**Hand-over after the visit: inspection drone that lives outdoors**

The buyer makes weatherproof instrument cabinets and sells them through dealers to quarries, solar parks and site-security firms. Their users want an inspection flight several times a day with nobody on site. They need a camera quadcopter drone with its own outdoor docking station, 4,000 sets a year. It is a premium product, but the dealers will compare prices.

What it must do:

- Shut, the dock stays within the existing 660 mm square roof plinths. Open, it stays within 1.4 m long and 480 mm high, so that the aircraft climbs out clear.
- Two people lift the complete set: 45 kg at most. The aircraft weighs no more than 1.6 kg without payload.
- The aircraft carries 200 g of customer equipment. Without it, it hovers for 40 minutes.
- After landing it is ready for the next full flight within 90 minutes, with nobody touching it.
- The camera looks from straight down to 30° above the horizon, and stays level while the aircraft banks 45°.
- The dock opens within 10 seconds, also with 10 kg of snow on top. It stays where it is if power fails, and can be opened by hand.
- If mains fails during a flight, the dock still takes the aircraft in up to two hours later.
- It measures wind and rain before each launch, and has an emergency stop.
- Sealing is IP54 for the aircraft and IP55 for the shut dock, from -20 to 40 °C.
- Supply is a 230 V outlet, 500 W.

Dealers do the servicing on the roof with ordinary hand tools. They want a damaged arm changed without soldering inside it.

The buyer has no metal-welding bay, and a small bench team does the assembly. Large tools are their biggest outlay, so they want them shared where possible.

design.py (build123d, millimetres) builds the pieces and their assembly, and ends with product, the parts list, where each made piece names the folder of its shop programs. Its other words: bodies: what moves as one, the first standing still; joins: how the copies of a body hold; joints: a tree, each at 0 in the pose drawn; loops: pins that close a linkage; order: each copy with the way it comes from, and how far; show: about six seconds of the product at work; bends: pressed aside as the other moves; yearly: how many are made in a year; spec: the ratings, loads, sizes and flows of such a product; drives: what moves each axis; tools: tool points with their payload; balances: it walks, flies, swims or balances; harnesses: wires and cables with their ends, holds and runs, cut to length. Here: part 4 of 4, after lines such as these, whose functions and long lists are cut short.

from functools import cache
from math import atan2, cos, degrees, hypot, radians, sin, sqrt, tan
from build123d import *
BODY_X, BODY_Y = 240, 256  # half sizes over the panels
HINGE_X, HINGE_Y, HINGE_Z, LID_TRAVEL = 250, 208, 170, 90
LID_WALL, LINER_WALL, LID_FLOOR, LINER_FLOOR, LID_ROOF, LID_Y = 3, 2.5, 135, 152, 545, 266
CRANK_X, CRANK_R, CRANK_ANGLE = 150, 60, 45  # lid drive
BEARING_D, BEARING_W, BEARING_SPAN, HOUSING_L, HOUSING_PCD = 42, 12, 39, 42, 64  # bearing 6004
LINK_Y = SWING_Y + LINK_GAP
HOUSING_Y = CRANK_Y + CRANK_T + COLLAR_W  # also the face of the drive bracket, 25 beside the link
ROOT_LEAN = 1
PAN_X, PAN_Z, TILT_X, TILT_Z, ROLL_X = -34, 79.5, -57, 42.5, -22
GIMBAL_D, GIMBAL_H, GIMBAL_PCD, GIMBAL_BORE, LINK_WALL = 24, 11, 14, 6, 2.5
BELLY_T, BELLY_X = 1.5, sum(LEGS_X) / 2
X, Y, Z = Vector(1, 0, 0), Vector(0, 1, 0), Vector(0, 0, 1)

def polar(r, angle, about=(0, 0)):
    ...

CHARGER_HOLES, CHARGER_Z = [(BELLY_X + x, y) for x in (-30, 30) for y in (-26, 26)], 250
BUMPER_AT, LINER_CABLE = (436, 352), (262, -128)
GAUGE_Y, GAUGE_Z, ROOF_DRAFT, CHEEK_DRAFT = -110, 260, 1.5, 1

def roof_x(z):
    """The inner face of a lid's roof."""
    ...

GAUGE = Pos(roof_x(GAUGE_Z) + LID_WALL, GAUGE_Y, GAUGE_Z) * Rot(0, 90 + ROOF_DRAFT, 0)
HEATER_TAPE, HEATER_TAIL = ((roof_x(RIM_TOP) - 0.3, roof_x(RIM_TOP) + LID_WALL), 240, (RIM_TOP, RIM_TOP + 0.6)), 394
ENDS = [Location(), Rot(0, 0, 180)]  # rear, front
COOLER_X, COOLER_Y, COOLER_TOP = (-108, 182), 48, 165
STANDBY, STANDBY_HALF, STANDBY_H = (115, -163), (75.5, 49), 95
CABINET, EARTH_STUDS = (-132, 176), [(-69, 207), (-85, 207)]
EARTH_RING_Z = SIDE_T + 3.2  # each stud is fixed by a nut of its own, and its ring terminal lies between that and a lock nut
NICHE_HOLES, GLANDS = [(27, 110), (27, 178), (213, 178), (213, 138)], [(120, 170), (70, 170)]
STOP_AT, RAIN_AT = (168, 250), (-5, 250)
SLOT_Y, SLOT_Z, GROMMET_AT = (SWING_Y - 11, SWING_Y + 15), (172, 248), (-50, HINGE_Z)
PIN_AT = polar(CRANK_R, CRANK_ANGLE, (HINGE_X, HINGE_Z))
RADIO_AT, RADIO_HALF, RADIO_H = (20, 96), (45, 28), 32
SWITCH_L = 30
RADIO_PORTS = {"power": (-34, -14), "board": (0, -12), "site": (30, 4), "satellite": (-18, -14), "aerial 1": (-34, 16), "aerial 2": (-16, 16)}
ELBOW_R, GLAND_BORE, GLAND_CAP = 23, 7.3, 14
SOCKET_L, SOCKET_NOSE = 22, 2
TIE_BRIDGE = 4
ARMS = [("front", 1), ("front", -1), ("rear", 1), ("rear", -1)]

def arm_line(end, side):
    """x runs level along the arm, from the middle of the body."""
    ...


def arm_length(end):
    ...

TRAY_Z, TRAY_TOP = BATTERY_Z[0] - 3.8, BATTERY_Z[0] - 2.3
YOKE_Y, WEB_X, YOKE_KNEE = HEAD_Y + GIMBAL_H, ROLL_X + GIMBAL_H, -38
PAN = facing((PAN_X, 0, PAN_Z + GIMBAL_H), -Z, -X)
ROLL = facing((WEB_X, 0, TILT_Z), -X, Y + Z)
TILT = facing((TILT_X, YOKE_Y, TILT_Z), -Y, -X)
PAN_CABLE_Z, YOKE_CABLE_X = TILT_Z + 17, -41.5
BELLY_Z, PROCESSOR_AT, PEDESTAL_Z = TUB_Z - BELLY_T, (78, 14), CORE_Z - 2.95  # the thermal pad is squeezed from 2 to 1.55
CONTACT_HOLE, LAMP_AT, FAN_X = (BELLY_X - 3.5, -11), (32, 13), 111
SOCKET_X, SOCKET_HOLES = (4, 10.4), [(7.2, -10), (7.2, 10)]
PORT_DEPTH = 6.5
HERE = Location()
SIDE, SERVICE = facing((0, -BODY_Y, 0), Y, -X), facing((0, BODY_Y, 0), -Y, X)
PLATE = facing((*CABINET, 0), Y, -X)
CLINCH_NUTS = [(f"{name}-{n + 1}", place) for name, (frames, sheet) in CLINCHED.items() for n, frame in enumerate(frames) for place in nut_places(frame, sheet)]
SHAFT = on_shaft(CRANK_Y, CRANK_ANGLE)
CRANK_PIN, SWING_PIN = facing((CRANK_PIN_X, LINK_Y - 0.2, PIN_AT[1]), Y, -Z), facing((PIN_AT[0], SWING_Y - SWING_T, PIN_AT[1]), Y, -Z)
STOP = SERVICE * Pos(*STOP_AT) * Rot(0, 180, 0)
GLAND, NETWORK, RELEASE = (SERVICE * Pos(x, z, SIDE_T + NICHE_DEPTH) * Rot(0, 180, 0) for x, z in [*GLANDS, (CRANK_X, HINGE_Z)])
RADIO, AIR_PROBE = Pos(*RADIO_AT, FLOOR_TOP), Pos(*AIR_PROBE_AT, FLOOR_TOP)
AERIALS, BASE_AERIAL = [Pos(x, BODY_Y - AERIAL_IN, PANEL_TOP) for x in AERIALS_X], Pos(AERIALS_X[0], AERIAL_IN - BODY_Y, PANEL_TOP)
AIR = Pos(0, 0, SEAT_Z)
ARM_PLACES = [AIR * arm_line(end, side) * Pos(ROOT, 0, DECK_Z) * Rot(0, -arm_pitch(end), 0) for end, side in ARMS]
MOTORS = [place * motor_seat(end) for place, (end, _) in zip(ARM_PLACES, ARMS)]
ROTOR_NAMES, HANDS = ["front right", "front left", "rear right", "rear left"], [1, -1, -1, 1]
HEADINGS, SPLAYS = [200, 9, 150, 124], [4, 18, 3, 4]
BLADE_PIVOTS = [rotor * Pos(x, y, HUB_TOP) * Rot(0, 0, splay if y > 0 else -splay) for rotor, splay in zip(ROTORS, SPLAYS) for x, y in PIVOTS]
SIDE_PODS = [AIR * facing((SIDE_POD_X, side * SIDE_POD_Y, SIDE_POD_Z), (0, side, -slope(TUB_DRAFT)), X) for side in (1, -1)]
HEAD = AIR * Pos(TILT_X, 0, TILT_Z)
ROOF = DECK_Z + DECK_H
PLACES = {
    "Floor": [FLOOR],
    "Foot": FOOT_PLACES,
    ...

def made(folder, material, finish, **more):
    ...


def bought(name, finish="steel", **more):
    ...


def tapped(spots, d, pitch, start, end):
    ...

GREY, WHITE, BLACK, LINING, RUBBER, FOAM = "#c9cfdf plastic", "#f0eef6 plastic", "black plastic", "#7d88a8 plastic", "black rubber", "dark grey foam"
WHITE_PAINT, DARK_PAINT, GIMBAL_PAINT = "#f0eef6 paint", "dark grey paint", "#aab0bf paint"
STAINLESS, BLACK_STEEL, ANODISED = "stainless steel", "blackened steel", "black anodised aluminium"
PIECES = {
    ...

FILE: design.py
    "Pan arm": made("pan_arm", "aluminium A380", GIMBAL_PAINT),
    "Roll yoke": made("roll_yoke", "aluminium A380", GIMBAL_PAINT),
    "Tilt trunnion": made("tilt_trunnion", "aluminium 6061-T6", "aluminium"),
    "Tilt bearing outer ring": bought("BEARING 683"),
    "Tilt bearing inner ring": bought("BEARING 683"),
    "Camera shell": made("camera_shell", "aluminium A380", GIMBAL_PAINT),
    "Camera module": bought("camera module with wide, tele and thermal lenses and rangefinder, video and control over one coax, 15 V 4 W", "#0c1018 plastic", material="PC", grams=70),
    "Belly plate": made("belly_plate", "aluminium A380", GIMBAL_PAINT),
    "Landing leg": made("landing_leg", "acetal (POM)", BLACK),
    "Leg screw": bought("TAPPING 2.2x13", STAINLESS),
    "Charging contacts": bought("insulated three-pole gilt target for spring pins, 10 A, with coding resistor and leads", "brass", material="PBT-GF30", grams=2),
    "Landing lamp": bought("white LED lamp 5 V 0.5 W with lens", "clear", material="PC", grams=0.5),
    "Cooling fan": bought("axial fan 20 x 20 x 6, 5 V 0.5 W", BLACK, material="PBT-GF30", grams=2.5),
    "Processor board": made("processor_board", "FR4", BLACK),
    "Processor": bought("vision and radio processor module, BGA 14 x 14, 4 W", BLACK, material="epoxy", grams=0.8),
    "Thermal pad": bought("soft self-adhesive thermal gap pad 13 x 13 x 2, 5 W/mK", "#7f9cc0 rubber", material="silicone", grams=1),
    "Processor board screw": bought("ISO7045 M2x5", BLACK_STEEL),
    "Power board": made("power_board", "FR4", BLACK),
    "Power board screw": bought("TAPPING 2.2x6.5", STAINLESS),
    "Battery tray": made("battery_tray", "PC-ABS V0", BLACK),
    "Tray screw": bought("TAPPING 2.2x6.5", STAINLESS),
    "Battery connector": bought("7-blade battery connector 40 A with leads", BLACK, material="PBT-GF30 V0", grams=7, threads=tapped(SOCKET_HOLES, 2, 0.4, TRAY_TOP, TRAY_TOP + 5)),
    "Connector screw": bought("ISO7045 M2x5", BLACK_STEEL),
    "Battery case": made("battery_case", "PC-ABS V0", GREY),
    "Battery lid": made("battery_lid", "PC-ABS V0", GREY),
    "Flight battery cells": bought("lithium-ion battery pack 4S 14.76 V 7.8 Ah, 115 Wh, with SMBus protection board, thermistor, push switch and precharged output switch", "aluminium", material="PET", grams=495),
    "Battery latch": made("battery_latch", "PC-ABS V0", GREY),
    "Power button": made("power_button", "rubber EPDM", "#c9cfdf rubber"),
    "Latch pad": bought("self-adhesive foam tape 3 x 2, 12 long", FOAM, material="foam", grams=0.01),
}


# ---------------------------------------------------------------- bodies, joins and joints
def every(*names):
    return [f"{name}-{n + 1}" for name in names for n in range(len(PLACES[name]))]


def share(k, of, *names):
    """The copies of each piece that belong to the k-th of several like sub-assemblies."""
    return [copy for name in names for copy in every(name)[k * len(PLACES[name]) // of:(k + 1) * len(PLACES[name]) // of]]


def spot(place, *point):
    return [round(v, 3) for v in (place * Pos(*point or (0, 0, 0))).position]


def heading(place, way):
    return [round(v, 5) for v in (place * Pos(way)).position - place.position]


END_NAMES, LID_SHELLS = ["rear", "front"], ["Rear lid shell-1", "Front lid shell-1"]
UPPER_SHELLS, LOWER_SHELLS = every("Front arm upper shell", "Rear arm upper shell"), every("Front arm lower shell", "Rear arm lower shell")
BLADES = [*share(0, 2, "Propeller blade CCW"), *every("Propeller blade CW"), *share(1, 2, "Propeller blade CCW")]
BLADE_NAMES = [f"{rotor} blade {n}" for rotor in ROTOR_NAMES for n in (1, 2)]
UNFOLDED = {name: (90 - SPLAYS[k // 2]) * (-1 if k % 2 else 1) for k, name in enumerate(BLADE_NAMES)}
BLADE_SWING = [(-99.4, 107.5), (-107.5, 107.5), (-98.4, 107.5), (-99.4, 107.5)]  # from straight out to the other blade or a hub screw
TAKE_OFF = 330

BODIES = {"dock": every("Floor"), "wind cups": every("Wind gauge cups")}
JOINS = []
JOINTS = [{"name": "take-off", "type": "slide", "on": "dock", "moves": "aircraft", "at": spot(AIR, BELLY_X, 0, 0), "axis": [0, 0, 1], "range": [0, TAKE_OFF], "loose": True}]
LOOPS = []
for k, (name, end) in enumerate(zip(END_NAMES, ENDS)):
    axis = heading(end, -Y)
    BODIES[f"{name} lid"] = [LID_SHELLS[k], f"Tie mount-{k + 3}", *share(k, 2, "Lid frame", "Frame washer", "Frame screw", "Lid liner", "Liner spacer", "Liner screw", "Rim seal", "Seam heater", "Blade bumper"),
                             *share(k, 2, "Lid plate", "Swing arm", "Swing arm screw", "Hinge leaf", "Hinge bush", "Leaf screw", "Swing pin", "Swing pin clip")]
    BODIES[f"{name} crank"] = share(k, 2, "Lid shaft", "Lid gearmotor output", "Shaft bearing inner ring", "Gear key", "Crank key", "Shaft circlip", "Crank", "Crank washer", "Crank screw", "Crank pin", "Crank pin clip")
    BODIES[f"{name} link"] = share(k, 2, "Link", "Link bush")
    JOINTS += [{"name": f"{name} lid drive", "type": "hinge", "on": "dock", "moves": f"{name} crank", "at": spot(end, CRANK_X, HOUSING_Y + HOUSING_L / 2, HINGE_Z), "axis": axis, "range": [0, LID_TRAVEL]},
               {"name": f"{name} link", "type": "hinge", "on": f"{name} crank", "moves": f"{name} link", "at": spot(end * CRANK_PIN, 0, 0, 3), "axis": axis},
               {"name": f"{name} lid", "type": "hinge", "on": "dock", "moves": f"{name} lid", "at": spot(end, HINGE_X, HINGE_Y, HINGE_Z), "axis": axis}]
    LOOPS.append({"between": [f"{name} link", f"{name} lid"], "at": spot(end, PIN_AT[0], LINK_Y + 3, PIN_AT[1]), "axis": axis})
    JOINS += [[copy, LID_SHELLS[k], "glue"] for copy in (f"Tie mount-{k + 3}", *share(k, 2, "Rim seal", "Seam heater", "Blade bumper"))]
    JOINS += [[copy, f"End panel-{k + 1}", "glue"] for copy in share(k, 2, "Slot wiper", "Lid buffer")]
    JOINS += [[copy, f"Link-{k + 1}", "press"] for copy in share(k, 2, "Link bush")]
    JOINS += [[copy, f"Lid shaft-{k + 1}", "press"] for copy in share(k, 2, "Shaft bearing inner ring")]
BODIES["front lid"] += every("Wind gauge mast", "Wind gauge nut")
JOINTS.append({"name": "wind cups", "type": "hinge", "on": "front lid", "moves": "wind cups", "at": spot(ENDS[1] * GAUGE, 0, 0, 110), "axis": heading(ENDS[1] * GAUGE, Z)})

for k, name in enumerate(ROTOR_NAMES):
    BODIES[f"{name} rotor"] = share(k, 4, "Motor bell", "Propeller hub", "Hub screw, thread lock", "Pivot sleeve", "Pivot washer", "Hub cap", "Pivot screw, thread lock")
    JOINTS.append({"name": f"{name} rotor", "type": "hinge", "on": "aircraft", "moves": f"{name} rotor", "at": spot(MOTORS[k], 0, 0, 8), "axis": [0, 0, 1]})
    JOINS += [[copy, LOWER_SHELLS[k], "glue"] for copy in (UPPER_SHELLS[k], *share(k, 4, "Arm lamp", "Radio antenna"))]  # an arm is changed as one, with its motor
    JOINS += [[copy, f"Hinge leaf-{k + 1}", "press"] for copy in share(k, 4, "Hinge bush")]
for k, name in enumerate(BLADE_NAMES):
    BODIES[name] = [BLADES[k]]
    JOINTS.append({"name": name, "type": "hinge", "on": f"{ROTOR_NAMES[k // 2]} rotor", "moves": name, "at": spot(BLADE_PIVOTS[k], 0, 0, 2), "axis": [0, 0, 1], "range": sorted([UNFOLDED[name] + (-1) ** k * swing for swing in BLADE_SWING[k // 2]])})

BODIES["pan arm"] = ["Pan arm-1", "Gimbal motor rotor-1", "Gimbal motor stator-2", *share(0, 2, "Rotor screw"), *share(1, 4, "Stator screw")]
BODIES["roll yoke"] = ["Roll yoke-1", "Gimbal motor rotor-2", "Gimbal motor stator-3", "Tilt trunnion-1", "Tilt bearing inner ring-1", *share(1, 2, "Rotor screw"), *share(1, 2, "Stator screw")]
BODIES["camera"] = [*every("Camera shell", "Camera module", "Tilt bearing outer ring"), "Gimbal motor rotor-3", *every("Camera screw")]
GIMBAL_AXES = [("gimbal pan", "aircraft", "pan arm", PAN, [0, 0, 1], [-65, 65]), ("gimbal roll", "pan arm", "roll yoke", ROLL, [1, 0, 0], [-52, 52]), ("gimbal tilt", "roll yoke", "camera", TILT, [0, 1, 0], [-90, 35])]
JOINTS += [{"name": name, "type": "hinge", "on": on, "moves": moves, "at": spot(AIR * motor, 0, 0, 5), "axis": axis, "range": travel} for name, on, moves, motor, axis, travel in GIMBAL_AXES]
BODIES["aircraft"] = [copy for copy in every(*list(PLACES)[list(PLACES).index("Hull"):]) if not any(copy in body for body in BODIES.values())]

JOINS += [[nut, sheet, "press"] for nut, (sheet, _) in zip(every("Clinch nut"), CLINCH_NUTS)]
JOINS += [[nut, "Floor-1", "press"] for nut in every("Hold-down nut")]
JOINS += [[copy, "Service panel-1", "glue"] for copy in every("Door gasket")]
JOINS += [[copy, "Landing pad-1", "glue"] for copy in every("Marker insert", "Marker grille")]  # on tape that peels off, since they cover the pad's screws
JOINS += [[copy, "Landing pad-1", "glue"] for copy in every("Pad seal", "Drain pipe", "Seat pipe")]
JOINS += [[copy, "Landing pad-1", "press"] for copy in every("Drain cap")]
JOINS += [[copy, "Floor-1", "snap"] for copy in every("Pipe grommet")] + [["Rear release plug-1", "Entry box-1", "snap"], ["Front release plug-1", "Side panel-1", "snap"]]
JOINS += [[copy, "Top cover-1", "glue"] for copy in every("Antenna dome", "Beacon", "Accessory port")]
JOINS += [[copy, "Hull-1", "glue"] for copy in every("Side pod", "Nose grille", "Bay seal", "Tail mesh")]
JOINS += [[copy, "Top cover-1", "press"] for copy in every("Root insert", "Mount insert")]
JOINS += [[copy, "Battery case-1", "glue"] for copy in every("Power button", "Latch pad")]
JOINS += [[camera, holder, "glue"] for camera, holder in zip(every("Stereo camera"), every("Nose grille", "Side pod", "Belly plate"))]
JOINS += [[copy, "Belly plate-1", "glue"] for copy in every("Charging contacts", "Landing lamp", "Cooling fan", "Thermal pad")]
JOINS += [[copy, "Cooling unit-1", "glue"] for copy in every("Return duct", "Supply duct") + share(0, 3, "Tie mount")]
JOINS += [[mount, bracket, "glue"] for mount, bracket in zip(share(2, 3, "Tie mount"), every("Drive bracket"))]
JOINS += [[copy, "Battery case-1", "weld"] for copy in every("Battery lid", "Battery latch")]
JOINS += [[copy, "Hull-1", "snap"] for copy in every("Battery latch")]
JOINS += [["Flight battery cells-1", "Battery case-1", "glue"], ["Satellite board-1", "Antenna dome-1", "glue"], ["Patch antenna-1", "Satellite board-1", "solder"], ["Processor-1", "Processor board-1", "solder"],
          ["Port flap-1", "Top cover-1", "snap"], ["Nose mesh-1", "Nose grille-1", "glue"], ["Camera shell-1", "Camera shell-2", "glue"], ["Camera module-1", "Camera shell-1", "glue"],
          ["Tilt bearing outer ring-1", "Camera shell-2", "glue"], ["Tilt bearing inner ring-1", "Tilt trunnion-1", "glue"]]

DRIVES = [*({"joint": f"{name} rotor", "by": share(k, 4, "Motor stator", "Motor bell"), "rated": 0.1, "peak": 0.25, "speed": 45000} for k, name in enumerate(ROTOR_NAMES)),
          *({"joint": axis[0], "by": share(k, 3, "Gimbal motor stator", "Gimbal motor rotor"), "rated": 0.03, "peak": 0.05, "speed": 100} for k, axis in enumerate(GIMBAL_AXES)),
          *({"joint": f"{name} lid drive", "by": share(k, 2, "Lid gearmotor", "Lid gearmotor output"), "rated": 14, "peak": 28, "speed": 21} for k, name in enumerate(END_NAMES))]


# ---------------------------------------------------------------- order of assembly
def put(copies, way=None, travel=30, **more):
    step = {"put": [copies] if isinstance(copies, str) else copies, **more}
    return step if way is None else {**step, "from": list(way), "travel": travel}


def in_turn(names, way, travel=30, k=0, of=1):
    """One piece after another, all from the same side."""
    return [put(share(k, of, name), way, travel) for name in names]


def group(name, steps, way, travel):
    return [{"group": name, "steps": steps}, put(f"@{name}", way, travel)]


def clinched(*sheets):
    """Sheets, and their nuts from each side in turn. On painted sheets the nuts go in before the powder coat"""
    ways = {}
    for nut, (sheet, place) in zip(every("Clinch nut"), CLINCH_NUTS):
        if sheet in sheets:
            ways.setdefault(tuple(heading(place, Z)), []).append(nut)
    return [put(list(sheets)), *(put(nuts, way, 10) for way, nuts in ways.items())]

def lid_drive_steps(k):
    """Each bearing is pressed onto the shaft by its inner ring; the housing slides over the outer rings."""
    out, inward, radial = heading(ENDS[k], Y), heading(ENDS[k], -Y), heading(ENDS[k] * SHAFT, X)
    bearings = [share(2 * k + n, 4, "Shaft bearing outer ring", "Shaft bearing inner ring") for n in (0, 1)]
    link = [put(f"Link-{k + 1}"), put(f"Link bush-{2 * k + 1}", out), put(f"Link bush-{2 * k + 2}", inward)]
    return group(f"{END_NAMES[k]} lid drive", [
        put(f"Lid shaft-{k + 1}"), put(bearings[0], out, 100), put(f"Bearing housing-{k + 1}", out, 100), put(bearings[1], out, 70), put(f"Shaft circlip-{k + 1}", out, 60),
        put(share(k, 2, "Gear key", "Crank key"), radial, 50), *group(f"{END_NAMES[k]} bracket", clinched(f"Drive bracket-{k + 1}"), inward, 70),
        put(f"Tie mount-{k + 5}", out), *in_turn(["End switch", "End switch lock nut"], out, 50, k, 2), put(share(k, 2, "End switch nut"), inward),
        put(share(k, 2, "Lid gearmotor", "Lid gearmotor output"), out, 60), *in_turn(["Housing screw", "Crank", "Crank washer", "Crank screw"], inward, 70, k, 2),
        *group(f"{END_NAMES[k]} link", link, inward, 30), put(f"Crank pin-{k + 1}", inward), put(f"Crank pin clip-{k + 1}", Z),
        put(f"Crank cover-{k + 1}", inward, 60), put(share(k, 2, "Crank cover screw"), out)], Z, 250)


def end_panel_steps(k):
    out, inward = heading(ENDS[k], X), heading(ENDS[k], -X)
    steps = [*clinched(f"End panel-{k + 1}"), put(f"Slot wiper-{k + 1}", inward), *in_turn(["Grommet", "Lid buffer", "Hinge base", "Hinge screw"], out, 30, k, 2)]
    return [*group(f"{END_NAMES[k]} panel", steps, out, 90), put(share(k, 2, "End screw"), out)]


def lid_steps(k):
    end, name = ENDS[k], END_NAMES[k]
    steps = [put(LID_SHELLS[k]), put(f"Tie mount-{k + 3}", Z)]
    if name == "front":
        steps += [put(every("Wind gauge mast", "Wind gauge cups"), heading(end * GAUGE, Z)), put("Wind gauge nut-1", heading(end * GAUGE, -Z))]
    steps += [put(f"Seam heater-{k + 1}", heading(end, -X)), *in_turn(["Lid frame", "Frame washer", "Frame screw", "Lid liner", "Liner spacer", "Lid plate", "Liner screw", "Swing arm", "Swing arm screw"], Z, 290, k, 2)]
    for n in (2 * k, 2 * k + 1):
        steps += group(f"hinge leaf {n + 1}", [put(f"Hinge leaf-{n + 1}"), put(f"Hinge bush-{2 * n + 1}", heading(end, -Y)), put(f"Hinge bush-{2 * n + 2}", heading(end, Y))], Z, 60)
        steps.append(put(f"Blade bumper-{n + 1}", heading(end, Y if n % 2 else -Y)))
    steps += in_turn(["Leaf screw", "Rim seal"], Z, 60, k, 2)
    return [*group(f"{name} lid", steps, heading(end, X), 80), put(f"Hinge pin-{2 * k + 1}", heading(end, Y), 80), put(f"Hinge pin-{2 * k + 2}", heading(end, -Y), 80),
            put(f"Swing pin-{k + 1}", heading(end, -Y)), put(share(k, 2, "Hinge pin clip", "Swing pin clip"), Z)]


def arm_steps(k):
    """Each arm comes down along the face of its root."""
    up, down = heading(ARM_PLACES[k], Z), heading(ARM_PLACES[k], -Z)
    lower = [put(LOWER_SHELLS[k]), put(share(k, 4, "Arm lamp", "Radio antenna"), up)]
    return group(f"{ROTOR_NAMES[k]} arm", [put(UPPER_SHELLS[k]), put(share(k, 4, "Motor stator", "Motor winding", "Motor bearing", "Motor bell"), Z), put(share(k, 4, "Motor screw"), -Z),
                                           *group(f"{ROTOR_NAMES[k]} lower shell", lower, down, 30)], heading(arm_line(*ARMS[k]) * Rot(0, ROOT_LEAN, 0), Z), 30)


def gimbal_motor(k):
    return share(k, 3, "Gimbal motor stator", "Gimbal motor rotor")


CAMERA_STEPS = [put("Camera shell-1"), put(gimbal_motor(2), Y), put(every("Camera screw"), -Y), put("Camera module-1", -Y), put("Camera shell-2", -Y),
                put(every("Tilt bearing outer ring", "Tilt bearing inner ring"), -Y), put("Tilt trunnion-1", -Y)]
GIMBAL_STEPS = [put("Pan arm-1"), put(gimbal_motor(0), Z), put(share(0, 2, "Rotor screw"), -Z, 60), put(gimbal_motor(1), -X, 50), put(share(1, 4, "Stator screw"), X),
                put("Roll yoke-1", -X), put(share(1, 2, "Rotor screw"), -X, 60), *group("camera", CAMERA_STEPS, -X, 60), put(share(2, 4, "Stator screw"), Y), put(share(3, 4, "Stator screw"), -Y)]
ORDER = [
    *clinched(*every("Foot")), *group("floor", [*clinched("Floor-1"), put(every("Hold-down nut"), -Z, 10)], Z, 60),
    *in_turn(["Foot screw", "Cooling unit", "Cooler screw", "Dock controller board", "Controller screw", "Standby battery", "Battery retainer", "Hold-down screw"], Z, 130),
    *in_turn(["Pipe grommet", "Ground radio", "Radio screw"], Z), put("Climate probe-1", Y), put("Climate probe-2", Z), put("Probe nut-1", -Z),
    put("Tie mount-1", -Y, 10), put("Tie mount-2", Y, 10),
    *group("cabinet", [*clinched("Cabinet plate-1"), *in_turn(["Earth screw", "Power supply"], -Y), *in_turn(["Supply screw", "Circuit breaker", "Rail screw", "Earth nut"], Y),
                       put("Earth lock nut-2", Y)], Z, 200), put(every("Cabinet screw"), Z),
    *lid_drive_steps(0), *lid_drive_steps(1), put(every("Bracket screw"), Z),
    *group("service panel", [*clinched("Service panel-1"), put("Entry box-1", -Y), put(every("Entry box screw"), Y), put(every("Entry box nut"), -Y, 50),
                             put(every("Cable gland", "Cable gland cap", "Network socket", "Rear release plug"), Y, 60), put(every("Emergency stop body", "Emergency stop button"), Y, 50),
                             put(every("Gland nut", "Emergency stop nut"), -Y, 50), put(every("Dock aerial"), Z), put(every("Aerial nut"), -Z),
                             *in_turn(["Rain gauge", "Rain gauge screw", "Door gasket", "Gasket spacer"], Y)], Y, 70),
    *group("side panel", [*clinched("Side panel-1"), put("Front release plug-1", -Y), put("RTK base receiver-1", Z), put("Receiver nut-1", -Z)], -Y, 50),
    put(share(0, 2, "Side screw"), -Y), put(share(1, 2, "Side screw"), Y), put("Earth lock nut-1", Y),
    *end_panel_steps(0), *end_panel_steps(1), *lid_steps(0), *lid_steps(1), put(every("Return duct", "Supply duct"), Z, 150),
    *group("pad", [put("Landing pad-1"), *in_turn(["Charger", "Charger screw", "Drain pipe", "Seat pipe"], -Z), put(every("Drain cap"), Z), put("Pad seal-1", Z, 130), put("Pad seal-2", Z, 130)], Z, 280),
    put(every("Pad screw"), Z), put(every("Marker insert", "Marker grille"), Z), *in_turn(["Service door", "Door screw", "Network plug"], Y),
    *group("aircraft", [
        put("Hull-1"), put(every("Bay seal", "Tail mesh"), -X, 4),
        *group("belly", [put("Belly plate-1"), put("Charging contacts-1", -Z), put(["Stereo camera-4", "Landing lamp-1", "Cooling fan-1", "Thermal pad-1"], Z),
                         *group("processor board", [put("Processor board-1"), put("Processor-1", -Z)], Z, 30), put(every("Processor board screw"), Z)], -Z, 40),
        *in_turn(["Landing leg", "Leg screw"], -Z),
        *(step for k, pod in enumerate(SIDE_PODS) for step in group(f"side pod {k + 1}", [put(f"Side pod-{k + 1}"), put(f"Stereo camera-{k + 2}", heading(pod, -Z))], heading(pod, Z), 30)),
        *group("nose", [put("Nose grille-1"), put("Nose mesh-1", X), put("Stereo camera-1", X)], Z, 30),
        *in_turn(["Gimbal damper", "Gimbal plate"], Z), *group("gimbal", GIMBAL_STEPS, -Z, 100), put(share(0, 4, "Stator screw"), Z),
        *(step for k in range(4) for step in arm_steps(k)),
        *group("tray", [put("Battery tray-1"), put("Battery connector-1", Z), put(every("Connector screw"), -Z)], Z, 90),
        put(every("Tray screw"), Z, 80), put("Arm tie-1", path=[[0, 0, 10], [-28, 0, 0], [0, 0, 30]]), *in_turn(["Power board", "Power board screw"], Z, 80),
        *group("cover", [put("Top cover-1"), put(every("Root insert", "Beacon", "Accessory port"), -Z), put(every("Mount insert", "Port flap"), Z),
                         *group("dome", [put("Satellite board-1"), *in_turn(["Patch antenna", "Antenna dome"], Z)], Z, 30)], Z, 40),
        *in_turn(["Root washer", "Root screw"], -Z),
        *in_turn(["Propeller hub", "Hub screw, thread lock", "Pivot sleeve", "Pivot washer", "Propeller blade CCW", "Propeller blade CW", "Hub cap", "Pivot screw, thread lock"], Z)], Z, 200),
    *group("battery", [put("Battery case-1"), *in_turn(["Flight battery cells", "Battery lid"], Z, 50), put("Power button-1", X), put(every("Battery latch"), X, 60),
                       put(every("Latch pad"), X)], X, 140),
]


# ---------------------------------------------------------------- wiring
# Dock: 230 V 2.5 A through the breaker to the supply; 24 V 15 A to the controller board, which makes 5 V and 3.3 V. Without mains, 12 V 4 A from the standby battery
#   keep controller, radio and sensors alive and move the lids at half speed; the board cuts the battery off at 10.8 V, and recharges it at 1 A up to 13.7 V.
#   Ground radio: fused at 2 A; Ethernet from the site's socket and on to the controller; two aerials; the RTK base receiver on USB.
#   Lid motors: a DRV8251A each, limited to 2.4 A, both fed through a 6.3 A fuse and the emergency stop, with the Hall line in the motor's cable. A buzzer sounds before
#   they start, and a closing lid turns back when its current stands 0.36 A (4 N m, 13 N at the seam) over what it learnt for that angle,
#   an opening one at 0.71 A (8 N m), since snow adds 5.2 N m.
#   Cooler, charger, heaters: fused low-side switches; a relay reverses the cooler to heat, by the probes in its return air and under the floor.
#   End switches, rain and wind gauges: open-collector inputs. Each lid's two switches share a plug, and the wind gauge shares the front heater's.
# Aircraft: 14.8 V from the pack to the power board, which makes 5 V 2 A for lamps and port, and 3.3 V. The pack's button switches it; on the dock the flight controller
#   sends it to sleep over its own SMBus, and the charger's voltage wakes it. Hover takes 10 A; full throttle takes 36 A for seconds (10 A a phase) and lifts 2.4 times the weight.
#   The belly's contacts charge at 8 A through an ideal diode on the processor board, which leaves them dead in flight.
#   Rotors: an STSPIN32F0A and six transistors each, commutating by phase voltage and current, and without supply until armed; three wires down the arm.
#   The processor board takes 14.8 V through a 10 A fuse and makes 5 V and 3.3 V, 2 A each, for stereo cameras, lamp, fan and processor.
#   Gimbal motors and camera are fused at 0.5 A each; every motor has its own serial line, and the camera its coax.
# The amps of the wires below are what they carry without end.
FREE_LENGTHS = {
    "Supply input": [170], "Supply earth": [115], "Standby battery": [85, 75, 125], "Emergency stop": [255], "Cooler": [150], "Rain gauge": [260], "Belly camera": [50],
    "Battery": [16], "Fan": [37], "Accessory port": [80], "Mains inlet": [145, 62, 165, 125, 130], "Nose camera": [120, 45], "Front right motor": [130, 130],
    "Front right lamp": [125, 110], "Front left motor": [145, 130], "Front left lamp": [125, 110], "Rear right motor": [90, 115], "Rear right lamp": [90, 100],
    "Rear right aerial": [140, 36], "Rear left motor": [90, 115], "Rear left lamp": [90, 100], "Rear left aerial": [140, 36], "Rear lid": [190, 275, 240, 195],
    "Front lid": [135, 345, 240, 195, 55], "Right camera": [50], "Left camera": [50], "Satellite": [125], "Beacon": [150], "Charging contacts": [11], "24 V": [170],
    "Site network": [140], "Radio network": [130], "Controller network": [130], "Radio supply": [165], "Dock aerial 1": [260], "Dock aerial 2": [270], "RTK base": [455],
    "Chamber probe": [190], "Outside probe": [330], "Charger": [385], "Rear lid motor": [185], "Rear end switches": [190, 105, 130], "Front lid motor": [185],
    "Front end switches": [185, 105, 130], "Front right aerial": [195, 36], "Front left aerial": [195, 36], "Processor link": [85], "Landing lamp": [28],
    "Battery bus": [60], "Processor supply": [105], "Gimbal": [26, 31, 60, 16, 90, 22, 70, 31, 75],
}
BY_LENGTH = "each reaches only its own socket"
COLOURS = ["white", "green", "yellow", "blue", "orange", "grey", "violet"]


def air(*points):
    return [spot(AIR, *point) for point in points]


def socket(board, ref, **more):
    return {"board": f"{board} board-1", "ref": ref, **more}


def terminal(copy, place, at, out, by="lead", row=None, **more):
    return {"on": copy, "by": by, "at": spot(place, *at), "out": heading(place, out), **({"row": heading(place, row)} if row else {}), **more}


def tape(copy, place, at, along, by="tape"):
    return {"by": by, "on": copy, "at": spot(place, *at), "along": heading(place, along)}


def tie(k, above):
    place = PLACES["Tie mount"][k]
    return {"tie": f"Tie mount-{k + 1}", "at": spot(place, 0, 0, TIE_BRIDGE + above), "along": heading(place, X)}


def pin_to_pin(nets, size, amps, start="a", end="b", first=1):
    """Wires from the pins of one end, counted on from first, to pins 1, 2, ... of the other."""
    def colour(k, net):
        return "black" if net == "GND" or net.endswith("RETURN") else "red" if net[0] in "+V" or net.endswith(("FEED", "CHARGE", "STANDBY")) else COLOURS[k]
    used = [(pin, net) for pin, net in enumerate(nets, first) if net]
    return [[net, f"{start}.{pin}", f"{end}.{k + 1}", f"{size} {colour(k, net)}", amps] for k, (pin, net) in enumerate(used)]


def harness(name, after, ends, ways, wires=(), cover=None, holds=None, cables=()):
    """Each way names its ends and holds, with the points between them."""
    lengths = iter(FREE_LENGTHS.get(name, []))
    runs = [[item for stop in way[:-1] for item in ([stop, next(lengths, 0)] if isinstance(stop, str) else [list(stop)])] + way[-1:] for way in ways]
    return {"name": name, "after": after, "ends": ends, "holds": holds or {}, "runs": [{"via": run, "cover": cover} if cover else run for run in runs], "wires": list(wires), "cables": list(cables)}


def lead(name, after, a, way, b, *wires, **more):
    return harness(name, after, {"a": a, "b": b}, [["a", *way, "b"]], pin_to_pin(*wires) if wires else (), **more)


def controller(ref, **more):
    return socket("Dock controller", ref, **more)


def from_site(k):
    return {"by": "open", "at": [GLANDS[k][0], BODY_Y + 12, 8], "out": [0, 0, 1]}


def radio(port, by):
    return terminal("Ground radio-1", RADIO, (*RADIO_PORTS[port], RADIO_H), Z, by, Y if by == "USB-A" else X, keyed=BY_LENGTH)


def ready_made(kind, d):
    return [{"kind": kind, "d": d, "from": "a", "to": "b"}]


WIRED = "Side screw-6"  # the dock is wired while its top and ends are open
HARNESSES = [
    harness("Mains inlet", WIRED, {"site": from_site(0), "strip": {"by": "strip", "at": spot(GLAND, 0, 0, -15), "along": [0, -1, 0]},
                                   "breaker": terminal("Circuit breaker-1", PLATE, (-18, 161, 36), -Y, "ferrule", X, pitch=18), "earth": terminal("Earth screw-1", PLATE, (*EARTH_STUDS[0], EARTH_RING_Z), -Y, "ring M4", Z)},
            [["site", (GLANDS[0][0], BODY_Y + 10, 85), "gland", spot(GLAND, 0, -7, 18), spot(GLAND, 0, 0, -4), "strip"],
             ["strip", (108, 195, 152), (70, 200, 132), "branch"], ["branch", (-85, 212, 118), "breaker"], ["branch", (-60, 192, 160), "earth"]],
            [["L", "strip.1", "breaker.1", "1 mm2 600 V brown", 2.5], ["N", "strip.2", "breaker.2", "1 mm2 600 V blue", 2.5], ["PE", "strip.3", "earth.1", "1 mm2 600 V green-yellow"]],
            holds={"gland": {"by": "Cable gland cap-1", "at": spot(PLACES["Cable gland cap"][0], 0, 0, GLAND_CAP / 2), "along": [0, 0, 1]}, "branch": {"at": [-15, 203, 128], "along": [-1, 0, 0]}},
            cables=[{"kind": "3x1 rubber mains cable", "d": 7.2, "from": "site", "to": "strip", "cores": [["L", "1", "1", "brown", 2.5], ["N", "2", "2", "blue", 2.5], ["PE", "3", "3", "green-yellow", 0]]}]),
    harness("Supply input", "Earth nut-2", {"a": terminal("Circuit breaker-1", PLATE, (-18, 243, 36), Y, "ferrule", X, pitch=18), "b": terminal("Power supply-1", PLATE, (-32, 184, -31), Y, "ferrule", X, pitch=9.5)},
            [["a", (-114, 196, 282), (-106, 157, 272), "b"]], [["L1", "a.1", "b.1", "1 mm2 600 V brown", 2.5], ["N1", "a.2", "b.2", "1 mm2 600 V blue", 2.5]]),
    harness("Supply earth", "Earth nut-2", {"a": terminal("Earth screw-2", PLATE, (*EARTH_STUDS[1], EARTH_RING_Z), Y, "ring M4", Z), "b": terminal("Power supply-1", PLATE, (-52, 184, -31), Y, "ferrule")},
            [["a", (-56, 173, 242), (-76, 152, 235), "b"]], [["PE", "a.1", "b.1", "1 mm2 600 V green-yellow"]]),
    lead("24 V", WIRED, controller("J1"), [(-22, 52, 234), (-42, 126, 224)], terminal("Power supply-1", PLATE, (-86, 184, -31), Y, "ferrule", -X, pitch=9.5), ["GND", "+24V"], "2.5 mm2", 15),
    lead("Site network", "Network plug-1", from_site(1), [(GLANDS[1][0], BODY_Y + 10, 85)], terminal("Network socket-1", NETWORK, (0, -ELBOW_R - GLAND_CAP, ELBOW_R + SOCKET_NOSE), -Y, "RJ45", drawn="Network plug-1"), cables=ready_made("Cat6 outdoor cable", 7)),
    lead("Radio network", WIRED, terminal("Network socket-1", NETWORK, (0, 0, -SOCKET_L), -Z, "RJ45", X), [(66, 135, 172), (54, 104, 150)], radio("site", "RJ45"), cables=ready_made("Cat6 slim patch cable", 3.8)),
    lead("Controller network", WIRED, controller("J13", out=[0, 1, 0]), [(58, 92, 178), (28, 88, 150)], radio("board", "RJ45"), cables=ready_made("Cat6 slim patch cable", 3.8)),
    lead("Radio supply", WIRED, controller("J14"), [(-44, 56, 208), (-26, 78, 170)], radio("power", "pluggable 3.81 2"), ["VRADIO", "GND"], "AWG22", 0.7, cover="twisted"),
    *(lead(f"Dock aerial {k + 1}", WIRED, terminal(f"Dock aerial-{k + 1}", AERIALS[k], (0, 0, -9), -Z), way, radio(f"aerial {k + 1}", "SMA"), cables=ready_made("coax", 2.8))
      for k, way in enumerate([[(-42, 212, 262), (-18, 140, 215), (-14, 114, 160)], [(44, 212, 262), (14, 140, 225), (4, 114, 160)]])),
    lead("RTK base", WIRED, terminal("RTK base receiver-1", BASE_AERIAL, (0, 0, -11), -Z), [(-46, -205, 255), (-24, -100, 236), (-14, 20, 236), (-2, 76, 200)], radio("satellite", "USB-A"), cables=ready_made("USB cable", 3.5)),
    *(lead(name, WIRED, controller(ref, keyed=BY_LENGTH), way, terminal(f"Climate probe-{k + 1}", PLACES["Climate probe"][k], (0, 0, 8), Z), ["+3V3", f"SDA{k + 1}", f"SCL{k + 1}", "GND"], "AWG26", 0.01, cover="sleeve")
      for k, (name, ref, way) in enumerate([("Chamber probe", "J15", [(-36, 36, 220), (-58, 78, 200), (-58, 82, 150)]), ("Outside probe", "J16", [(-48, -40, 218), (-44, -120, 205), (-26, -205, 160)])])),
    harness("Standby battery", WIRED, {"a": controller("J2"), **{pole: terminal("Standby battery-1", PLACES["Standby battery"][0], (-63, y, STANDBY_H + 4), Z, "spade 6.3") for pole, y in (("plus", 25), ("minus", -25))}},
            [["a", (78, -50, 216), "branch"], ["branch", (56, -132, 198), "plus"], ["branch", (58, -170, 208), "minus"]], [["STANDBY", "a.1", "plus.1", "AWG18 red", 3], ["GND", "a.3", "minus.1", "AWG18 black", 3]],
            holds={"branch": {"at": [66, -100, 218], "along": [0, -1, 0]}}),
    lead("Emergency stop", WIRED, controller("J3", keyed=BY_LENGTH), [(82, 52, 220), (76, 90, 238), (110, 150, 248), (162, 188, 250)], terminal("Emergency stop body-1", STOP, (0, 0, -40), -Z, "ferrule", X, pitch=8), ["STOP_FEED", "VDRIVE"], "AWG18", 2.5, cover="sleeve"),
    lead("Cooler", WIRED, controller("J6"), [(-14, -55, 214), (-24, -80, 185), (-30, -72, 146)], terminal("Cooling unit-1", HERE, (-30, -COOLER_Y, 140), -Y), ["PELTIER_A", "PELTIER_B", "COOLER_FEED", "COOLER_RETURN"], "AWG18", 5),
    lead("Charger", "Charger screw-4", controller("J7", after="@pad", keyed=BY_LENGTH), [(96, -42, 228), (88, -150, 238), (68, -185, 240), (50, -150, 240)], terminal("Charger-1", HERE, (BELLY_X - 10, -20, CHARGER_Z - 12), -Y), ["CHARGER_FEED", "CHARGER_RETURN"], "AWG18", 6.3),
    lead("Rain gauge", WIRED, controller("J10", fitted_in_place=True), [(2, 52, 222), (-5, 150, 250)], terminal("Rain gauge-1", SERVICE, (*RAIN_AT, 0), Z), ["VSENSOR", "RAIN", "GND"], "AWG26", 0.05, cover="sleeve"),
]
for k, (name, end) in enumerate(zip(END_NAMES, ENDS)):
    title, net = name.title(), name.upper()
    motor = terminal(f"Lid gearmotor-{k + 1}", PLACES["Lid gearmotor"][k], (-156, 19, 25), -Y)
    HARNESSES.append(lead(f"{title} lid motor", WIRED, controller(f"J{4 + k}"), [[(20, 54, 210), (0, 140, 196)], [(48, -54, 208), (22, -140, 196)]][k], motor, [f"{net}_M1", f"{net}_M2", "VSENSOR", f"{net}_HALL", "GND"], "AWG22", 1.25, cover="sleeve"))
    switches = {state: terminal(f"End switch-{2 * k + n + 1}", PLACES["End switch"][2 * k + n], (0, 0, SWITCH_L), Z) for n, state in enumerate(("open", "shut"))}
    ways = [["a", *[[(96, 26, 210), (76, 46, 208)], [(-48, -26, 212), (-66, -56, 212)]][k], spot(end, 74, 88, 216), spot(end, 96, 106, 230), "tie"],
            ["tie", spot(end, 176, 118, 228), spot(end, 190, 138, 210), "open"], ["tie", spot(end, 164, 118, 232), spot(end, 146, 138, 226), spot(end, 114, 138, 210), "shut"]]
    wires = [wire for n, state in enumerate(switches) for wire in pin_to_pin(["VSENSOR", f"{net}_{state.upper()}", "GND"], "AWG26", 0.02, end=state, first=1 + 3 * n)]
    HARNESSES.append(harness(f"{title} end switches", WIRED, {"a": controller(f"J{11 + k}"), **switches}, ways, wires, holds={"tie": tie(4 + k, 1.8)}))
    # the lid's wires cross the hinge along its axis, then run under frame and liner
    hinge = [spot(end, *point) for point in ((225, *GROMMET_AT), (240, *GROMMET_AT), (254, -68, 173), (HINGE_X, -100, HINGE_Z), (254, -122, 164), (*LINER_CABLE, 151),
                                                *((x, LINER_CABLE[1], 140.5) for x in (280, 312)))]
    roof = [spot(end, x, LINER_CABLE[1], z) for x, z in ((430, 143), (490, 148), (528, 185))]
    ends = {"a": controller(f"J{8 + k}", fitted_in_place=True), "heater": terminal(f"Seam heater-{k + 1}", end, (roof_x(HEATER_TAIL + 3) - 0.3, LINER_CABLE[1], HEATER_TAIL + 3), -Z - X)}
    holds = {"body": tie(k, 2), "lid": tie(2 + k, 2), "roof": tape(LID_SHELLS[k], end * GAUGE, (45, LINER_CABLE[1] - GAUGE_Y, -LID_WALL - 2), -X)}
    ways = [["a", *[[(14, -50, 200), (60, -64, 180)], [(-50, 24, 208), (-54, 58, 190)]][k], "body", *hinge, "lid", *roof, "roof"], ["roof", spot(end, roof_x(368) - 8, LINER_CABLE[1], 368), "heater"]]
    wires = pin_to_pin(["HEATER_FEED", "HEATER_RETURN"] if k else ["HEATER_FEED", None, "HEATER_RETURN"], "AWG26 flex", 0.5, end="heater")
    if name == "front":
        ends["gauge"] = terminal("Wind gauge mast-1", end * GAUGE, (0, 0, -9), -Z + X)
        ways.append(["roof", spot(end * GAUGE, 17, -3, -13), "gauge"])
        wires += pin_to_pin(["VSENSOR", "WIND", "GND"], "AWG26 flex", 0.1, end="gauge", first=5)
    holds["lid"]["after"] = holds["roof"]["after"] = f"Seam heater-{k + 1}"
    HARNESSES.append(harness(f"{title} lid", f"Swing pin clip-{k + 1}", ends, ways, wires, "braid", holds))

CORE, POWERED, USB = "@rear left arm", "Power board screw-4", ["+5V", "{}_DM", "{}_DP", "GND"]
CAMERA_WAYS = {"Nose": ([*air((4, 8, 23), (1.6, 8, 34), (1.2, 9, 74), (-6, 15, 85.6), (-17, 26, 85)), "tape", *air((-52, 26, 85), (-59, 18, 87))], (-8, -2, -4.5), -Z - X),
               "Right": (air((54, 32.5, 23), (48, 33, 34), (40, 33, 43), (40, 38.5, 44)), (0, 4.5, -3.9), Y),
               "Left": (air((54, -32.5, 23), (48, -33, 34), (40, -33, 43), (40, -38.5, 44)), (0, -4.5, -3.9), -Y),
               "Belly": (air((91, -32, 17), (94, -26, 12), (96, -10, 11)), (28, 0, -2.5), X)}
for k, (name, (way, at, out)) in enumerate(CAMERA_WAYS.items()):
    HARNESSES.append(lead(f"{name} camera", CORE, socket("Processor", f"J{11 + k}", keyed=BY_LENGTH), way, terminal(f"Stereo camera-{k + 1}", PLACES["Stereo camera"][k], at, out),
                          [net.format(name.upper()) for net in USB], "AWG32 PTFE", 0.12, cover="twisted", holds={"tape": tape("Hull-1", AIR, (PAN_X, 27, 84.2), -X)} if "tape" in way else None))
for k, (name, (end, side), arm) in enumerate(zip(ROTOR_NAMES, ARMS, ARM_PLACES)):
    title, length, front = name.capitalize(), arm_length(end), end == "front"
    over = air(*((x, side * y, z) for x, y, z in ([(7, 26, 97), (-10, 31, 97), (-34, 31, 97)] if front else [(54, 26, 97)])))
    HARNESSES.append(lead(f"{title} motor", f"Motor screw-{4 * k + 4}", socket("Power", f"J{11 + k}", out=[0, 0, 1], after=POWERED), [*over, spot(arm, -8, 0, 5), "tape", spot(arm, length - 12, 0, -1)],
                          terminal(f"Motor stator-{k + 1}", MOTORS[k], (0, 0, 0), -Z, row=Y), [f"M{k + 1}{leg}" for leg in "ABC"], "AWG22 silicone", 6.5, holds={"tape": tape(UPPER_SHELLS[k], arm, (40, 0, 6.2), X)}))
    over = air(*((x, side * y, z) for x, y, z in ([(-6, 33, 94.5), (-20, 36, 94), (-38, 35, 93)] if front else [(70, 33, 95), (70, 43, 94)])))
    HARNESSES.append(lead(f"{title} lamp", f"Arm lamp-{k + 1}", socket("Power", f"J{21 + k}", out=[0, 0, 1], after=POWERED), [*over, spot(arm, -8, -3 * side, 1), "tape", spot(arm, length - 20, -2 * side, -4.5)],
                          terminal(f"Arm lamp-{k + 1}", PLACES["Arm lamp"][k], (-3, 0, -1.5), -Z - X, row=Y), ["+5V", "LAMP_RETURN"], "AWG30 PTFE", 0.04, holds={"tape": tape(LOWER_SHELLS[k], arm, (50, -7 * side, -7.1), X)}))
    rise = air(*((x, side * y, z) for x, y, z in ([(28, 28, 21), (27, 33.2, 29), (24, 33.2, 40), (18, 34, 70), (0, 34, 85.8), (-20, 34, 85.8), (-40, 34, 86)] if front else [(76, 23, 22), (76, 33.2, 28), (73, 33.2, 40), (67, 33, 76), (68, 39, 85.8)])))
    aerial = terminal(f"Radio antenna-{k + 1}", PLACES["Radio antenna"][k], (-18, 0, 0.4), Z - 2 * X)
    HARNESSES.append(lead(f"{title} aerial", f"Radio antenna-{k + 1}", socket("Processor", f"J{21 + k}", exit=[0, side, 0] if front else [1, 0, 0], after=CORE), [*rise, spot(arm, -8, 0, -2.5), "tape"], aerial,
                          holds={"tape": tape(LOWER_SHELLS[k], arm, (28, 0, -7.5), X)}, cables=[{"kind": "coax", "d": 1.13, "from": "a", "to": "b"}]))


def gimbal_lead(k, angle):
    """On the rim of a gimbal motor's base, where its driver sits; the plug is sealed in with silicone."""
    return terminal(f"Gimbal motor stator-{k + 1}", PLACES["Gimbal motor stator"][k], (*polar(GIMBAL_D / 2, angle), 1.7), Vector(polar(1, angle)), "JST SH 3", Vector(polar(1, angle + 90)), fitted_in_place=True)


# The gimbal is wired on the bench, and plugged in as one. Its wires cross each joint along the axis, and are glued down at both sides of it.
GIMBAL_ENDS = {"a": socket("Processor", "J4", after=CORE, fitted_in_place=True), "video": socket("Processor", "J25", exit=[-1, 0, 0], after=CORE),
               "pan": gimbal_lead(0, 205), "roll": gimbal_lead(1, -5), "tilt": gimbal_lead(2, 215), "camera": terminal("Camera module-1", HEAD, (0, 16, 0), Y, after="Camera module-1")}
GIMBAL_HOLDS = {"split": {"at": spot(AIR, 1.8, -6, 36), "along": [0, 0, 1]}, "hull": {**tape("Hull-1", AIR, (-7, -3, 84.8), -X, "glue"), "after": CORE},
                "arm": tape("Pan arm-1", AIR, (WEB_X - 1.5, 0, PAN_Z - 9), -Z, "glue"), "yoke": tape("Roll yoke-1", AIR, (ROLL_X - LINK_WALL - 1.3, 15, TILT_Z + 1), Y, "glue")}
GIMBAL_WAYS = [["a", *air((4, -7, 23)), "split"], ["video", *air((5, 0, 23)), "split"], ["split", *air((1.2, -7, 76)), "hull"], ["hull", "pan"],
               ["hull", *air((-18, 0, 92), (-26, 0, 99), (PAN_X, 0, 92), (PAN_X, 0, 76), (-29, 0, 68), (-19, 0, 73)), "arm"], ["arm", *air((-14, 7, 60)), "roll"],
               ["arm", *air((WEB_X + 1, 0, PAN_CABLE_Z), (-4.6, 0, TILT_Z + 9), (WEB_X + 1, 0, TILT_Z), (ROLL_X - 2, 0, TILT_Z), (-28, 7, TILT_Z)), "yoke"], ["yoke", *air((-34, 25, TILT_Z + 6)), "tilt"],
               ["yoke", *air((-34, 24, TILT_Z), (YOKE_CABLE_X, YOKE_Y + 1, TILT_Z), (-49, 43, TILT_Z), (TILT_X, YOKE_Y + 2, TILT_Z)), "camera"]]
GIMBAL_WIRES = [*(wire for k, axis in enumerate(("pan", "roll", "tilt")) for wire in pin_to_pin(["VGIMBAL", f"{axis.upper()}_SERIAL", "GND"], "AWG32 PTFE flex", 0.15, end=axis, first=1 + 3 * k)),
                *pin_to_pin(["VCAMERA", "GND"], "AWG32 PTFE flex", 0.3, end="camera", first=10)]
HARNESSES += [
    lead("Battery", POWERED, socket("Power", "J1", out=[0, 0, -1]), [], terminal("Battery connector-1", AIR, (6, 0, 74), Z, row=-Y, pitch=7.8), ["VBAT", "GND"], "AWG16 silicone", 12),
    lead("Battery bus", POWERED, socket("Power", "J2"), air((-1, 26, 99), (1, 35, 92), (3, 33, 84), (5, 18, 82)), terminal("Battery connector-1", AIR, (5, 11.5, 74), Z, row=Y), ["PACK_SDA", None, "PACK_SCL"], "AWG30 PTFE", 0.01),
    lead("Processor supply", "Processor-1", socket("Power", "J3", after=POWERED), air((31.3, -35, 91), (31.3, -35, 84), (32, -33.5, 60), (34, -33.3, 32), (35, -25, 25.5), (33, -14, 26)), socket("Processor", "J1", out=[0, 0, 1]), ["GND", "VSYS"], "AWG18 silicone", 8),
    lead("Processor link", POWERED, socket("Power", "J4"), air((32, 35, 88), (32, 33.5, 60), (34, 33.3, 38), (41, 32.5, 24)), socket("Processor", "J3", after=CORE), ["LINK_RX", "LINK_TX", "GND", "PORT_DP", "PORT_DM", "GND"], "AWG32 PTFE", 0.05, cover="twisted"),
    lead("Charging contacts", "Processor board screw-4", socket("Processor", "J2", out=[0, 0, -1]), [], terminal("Charging contacts-1", AIR, (*CONTACT_HOLE, BELLY_Z), Z, row=-Y, pitch=3), ["CHARGE", "GND"], "AWG18 silicone", 8),
    lead("Fan", "Processor board screw-4", socket("Processor", "J5", keyed=BY_LENGTH), air((96, 31, 22), (102, 27, 24), (110, 19, 24)), terminal("Cooling fan-1", AIR, (FAN_X + 3, 10, 24), Y), ["+5V", "GND"], "AWG30 PTFE", 0.1),
    lead("Landing lamp", "Processor board screw-4", socket("Processor", "J6", keyed=BY_LENGTH), air((11, 14.5, 18), (13, 14, 13)), terminal("Landing lamp-1", PLACES["Landing lamp"][0], (-3, 0, -1.5), -Z - X, row=Y), ["+5V", "LANDING_RETURN"], "AWG30 PTFE", 0.1),
    harness("Gimbal", "Stator screw-12", GIMBAL_ENDS, GIMBAL_WAYS, GIMBAL_WIRES, holds=GIMBAL_HOLDS, cables=[{"kind": "micro coax", "d": 0.5, "from": "video", "to": "camera"}]),
    lead("Satellite", POWERED, socket("Power", "J5"), air((72, 6, 101), (30, 10, 97), (-14, 6, 97)), socket("Satellite", "J1"), ["+3V3", "GND", "GNSS_TX", "GNSS_RX", "GND", "SDA", "SCL"], "AWG32 PTFE", 0.05),
    lead("Beacon", POWERED, socket("Power", "J6"), air((72, -6, 101), (20, -10, 97), (-40, -12, 97)), terminal("Beacon-1", PLACES["Beacon"][0], (0, -3, -1.5), -Z - Y), ["+5V", "BEACON_RETURN"], "AWG30 PTFE", 0.1),
    lead("Accessory port", POWERED, socket("Power", "J7"), air((97, -15, 102), (112, -18, 94), (122, -4, 88), (112, 4, 88)), terminal("Accessory port-1", PLACES["Accessory port"][0], (0, 0, -PORT_DEPTH), -Z), ["VBUS", "PORT_DM", "PORT_DP", "GND"], "AWG30 PTFE", 0.5, cover="twisted"),
]


# ---------------------------------------------------------------- the product
PARKING = [130, 20, 60, 25]

# The rim seals are squeezed rather than bent, each by 1.5
BENDS = [["Rim seal-1", "Rim seal-2"]]


def spin(turns, more=(0, 0, 0, 0)):
    return {f"{name} rotor": hand * 360 * turns + angle for name, hand, angle in zip(ROTOR_NAMES, HANDS, more)}


def lids(angle):
    return {f"{name} lid drive": angle for name in END_NAMES}


product = {
    "name": "Camera quadcopter drone on its outdoor docking station",
    "yearly": 4000,
    "pieces": PIECES, "bodies": BODIES, "joins": JOINS, "joints": JOINTS, "loops": LOOPS, "drives": DRIVES, "order": ORDER, "harnesses": HARNESSES,
    "tools": [{"on": "Top cover-1", "at": spot(AIR, 23, 0, ROOF), "payload_kg": 0.2}],
    "bends": BENDS,
    "balances": True,  # only the aircraft flies; the dock stands on its feet
    "show": [{"move": {**spin(1), **UNFOLDED}, "seconds": 0.7},
             {"move": {**spin(3), "take-off": TAKE_OFF, "wind cups": 360}, "seconds": 1.1},
             {"move": {**spin(5), "gimbal pan": 45, "gimbal roll": -20, "gimbal tilt": -80, "wind cups": 720}, "seconds": 1},
             {"move": {**spin(7), "gimbal pan": -35, "gimbal roll": 30, "gimbal tilt": -10, "wind cups": 1080}, "seconds": 1},
             {"move": {**spin(9), "take-off": 0, "gimbal pan": 0, "gimbal roll": 0, "gimbal tilt": 0, "wind cups": 1440}, "seconds": 1.1},
             {"move": {**spin(10, PARKING), **dict.fromkeys(UNFOLDED, 0), "wind cups": 1700}, "seconds": 0.8},
             {"move": {**lids(LID_TRAVEL), "wind cups": 2160}, "seconds": 1.5}],
    "spec": {"grams": 35410, "volts": 230, "watts": 500, "ip": 54, "use": "outdoor", "hot": dict.fromkeys(every("Seam heater"), 40)},  # dock 34 kg, aircraft 1,410 g
}
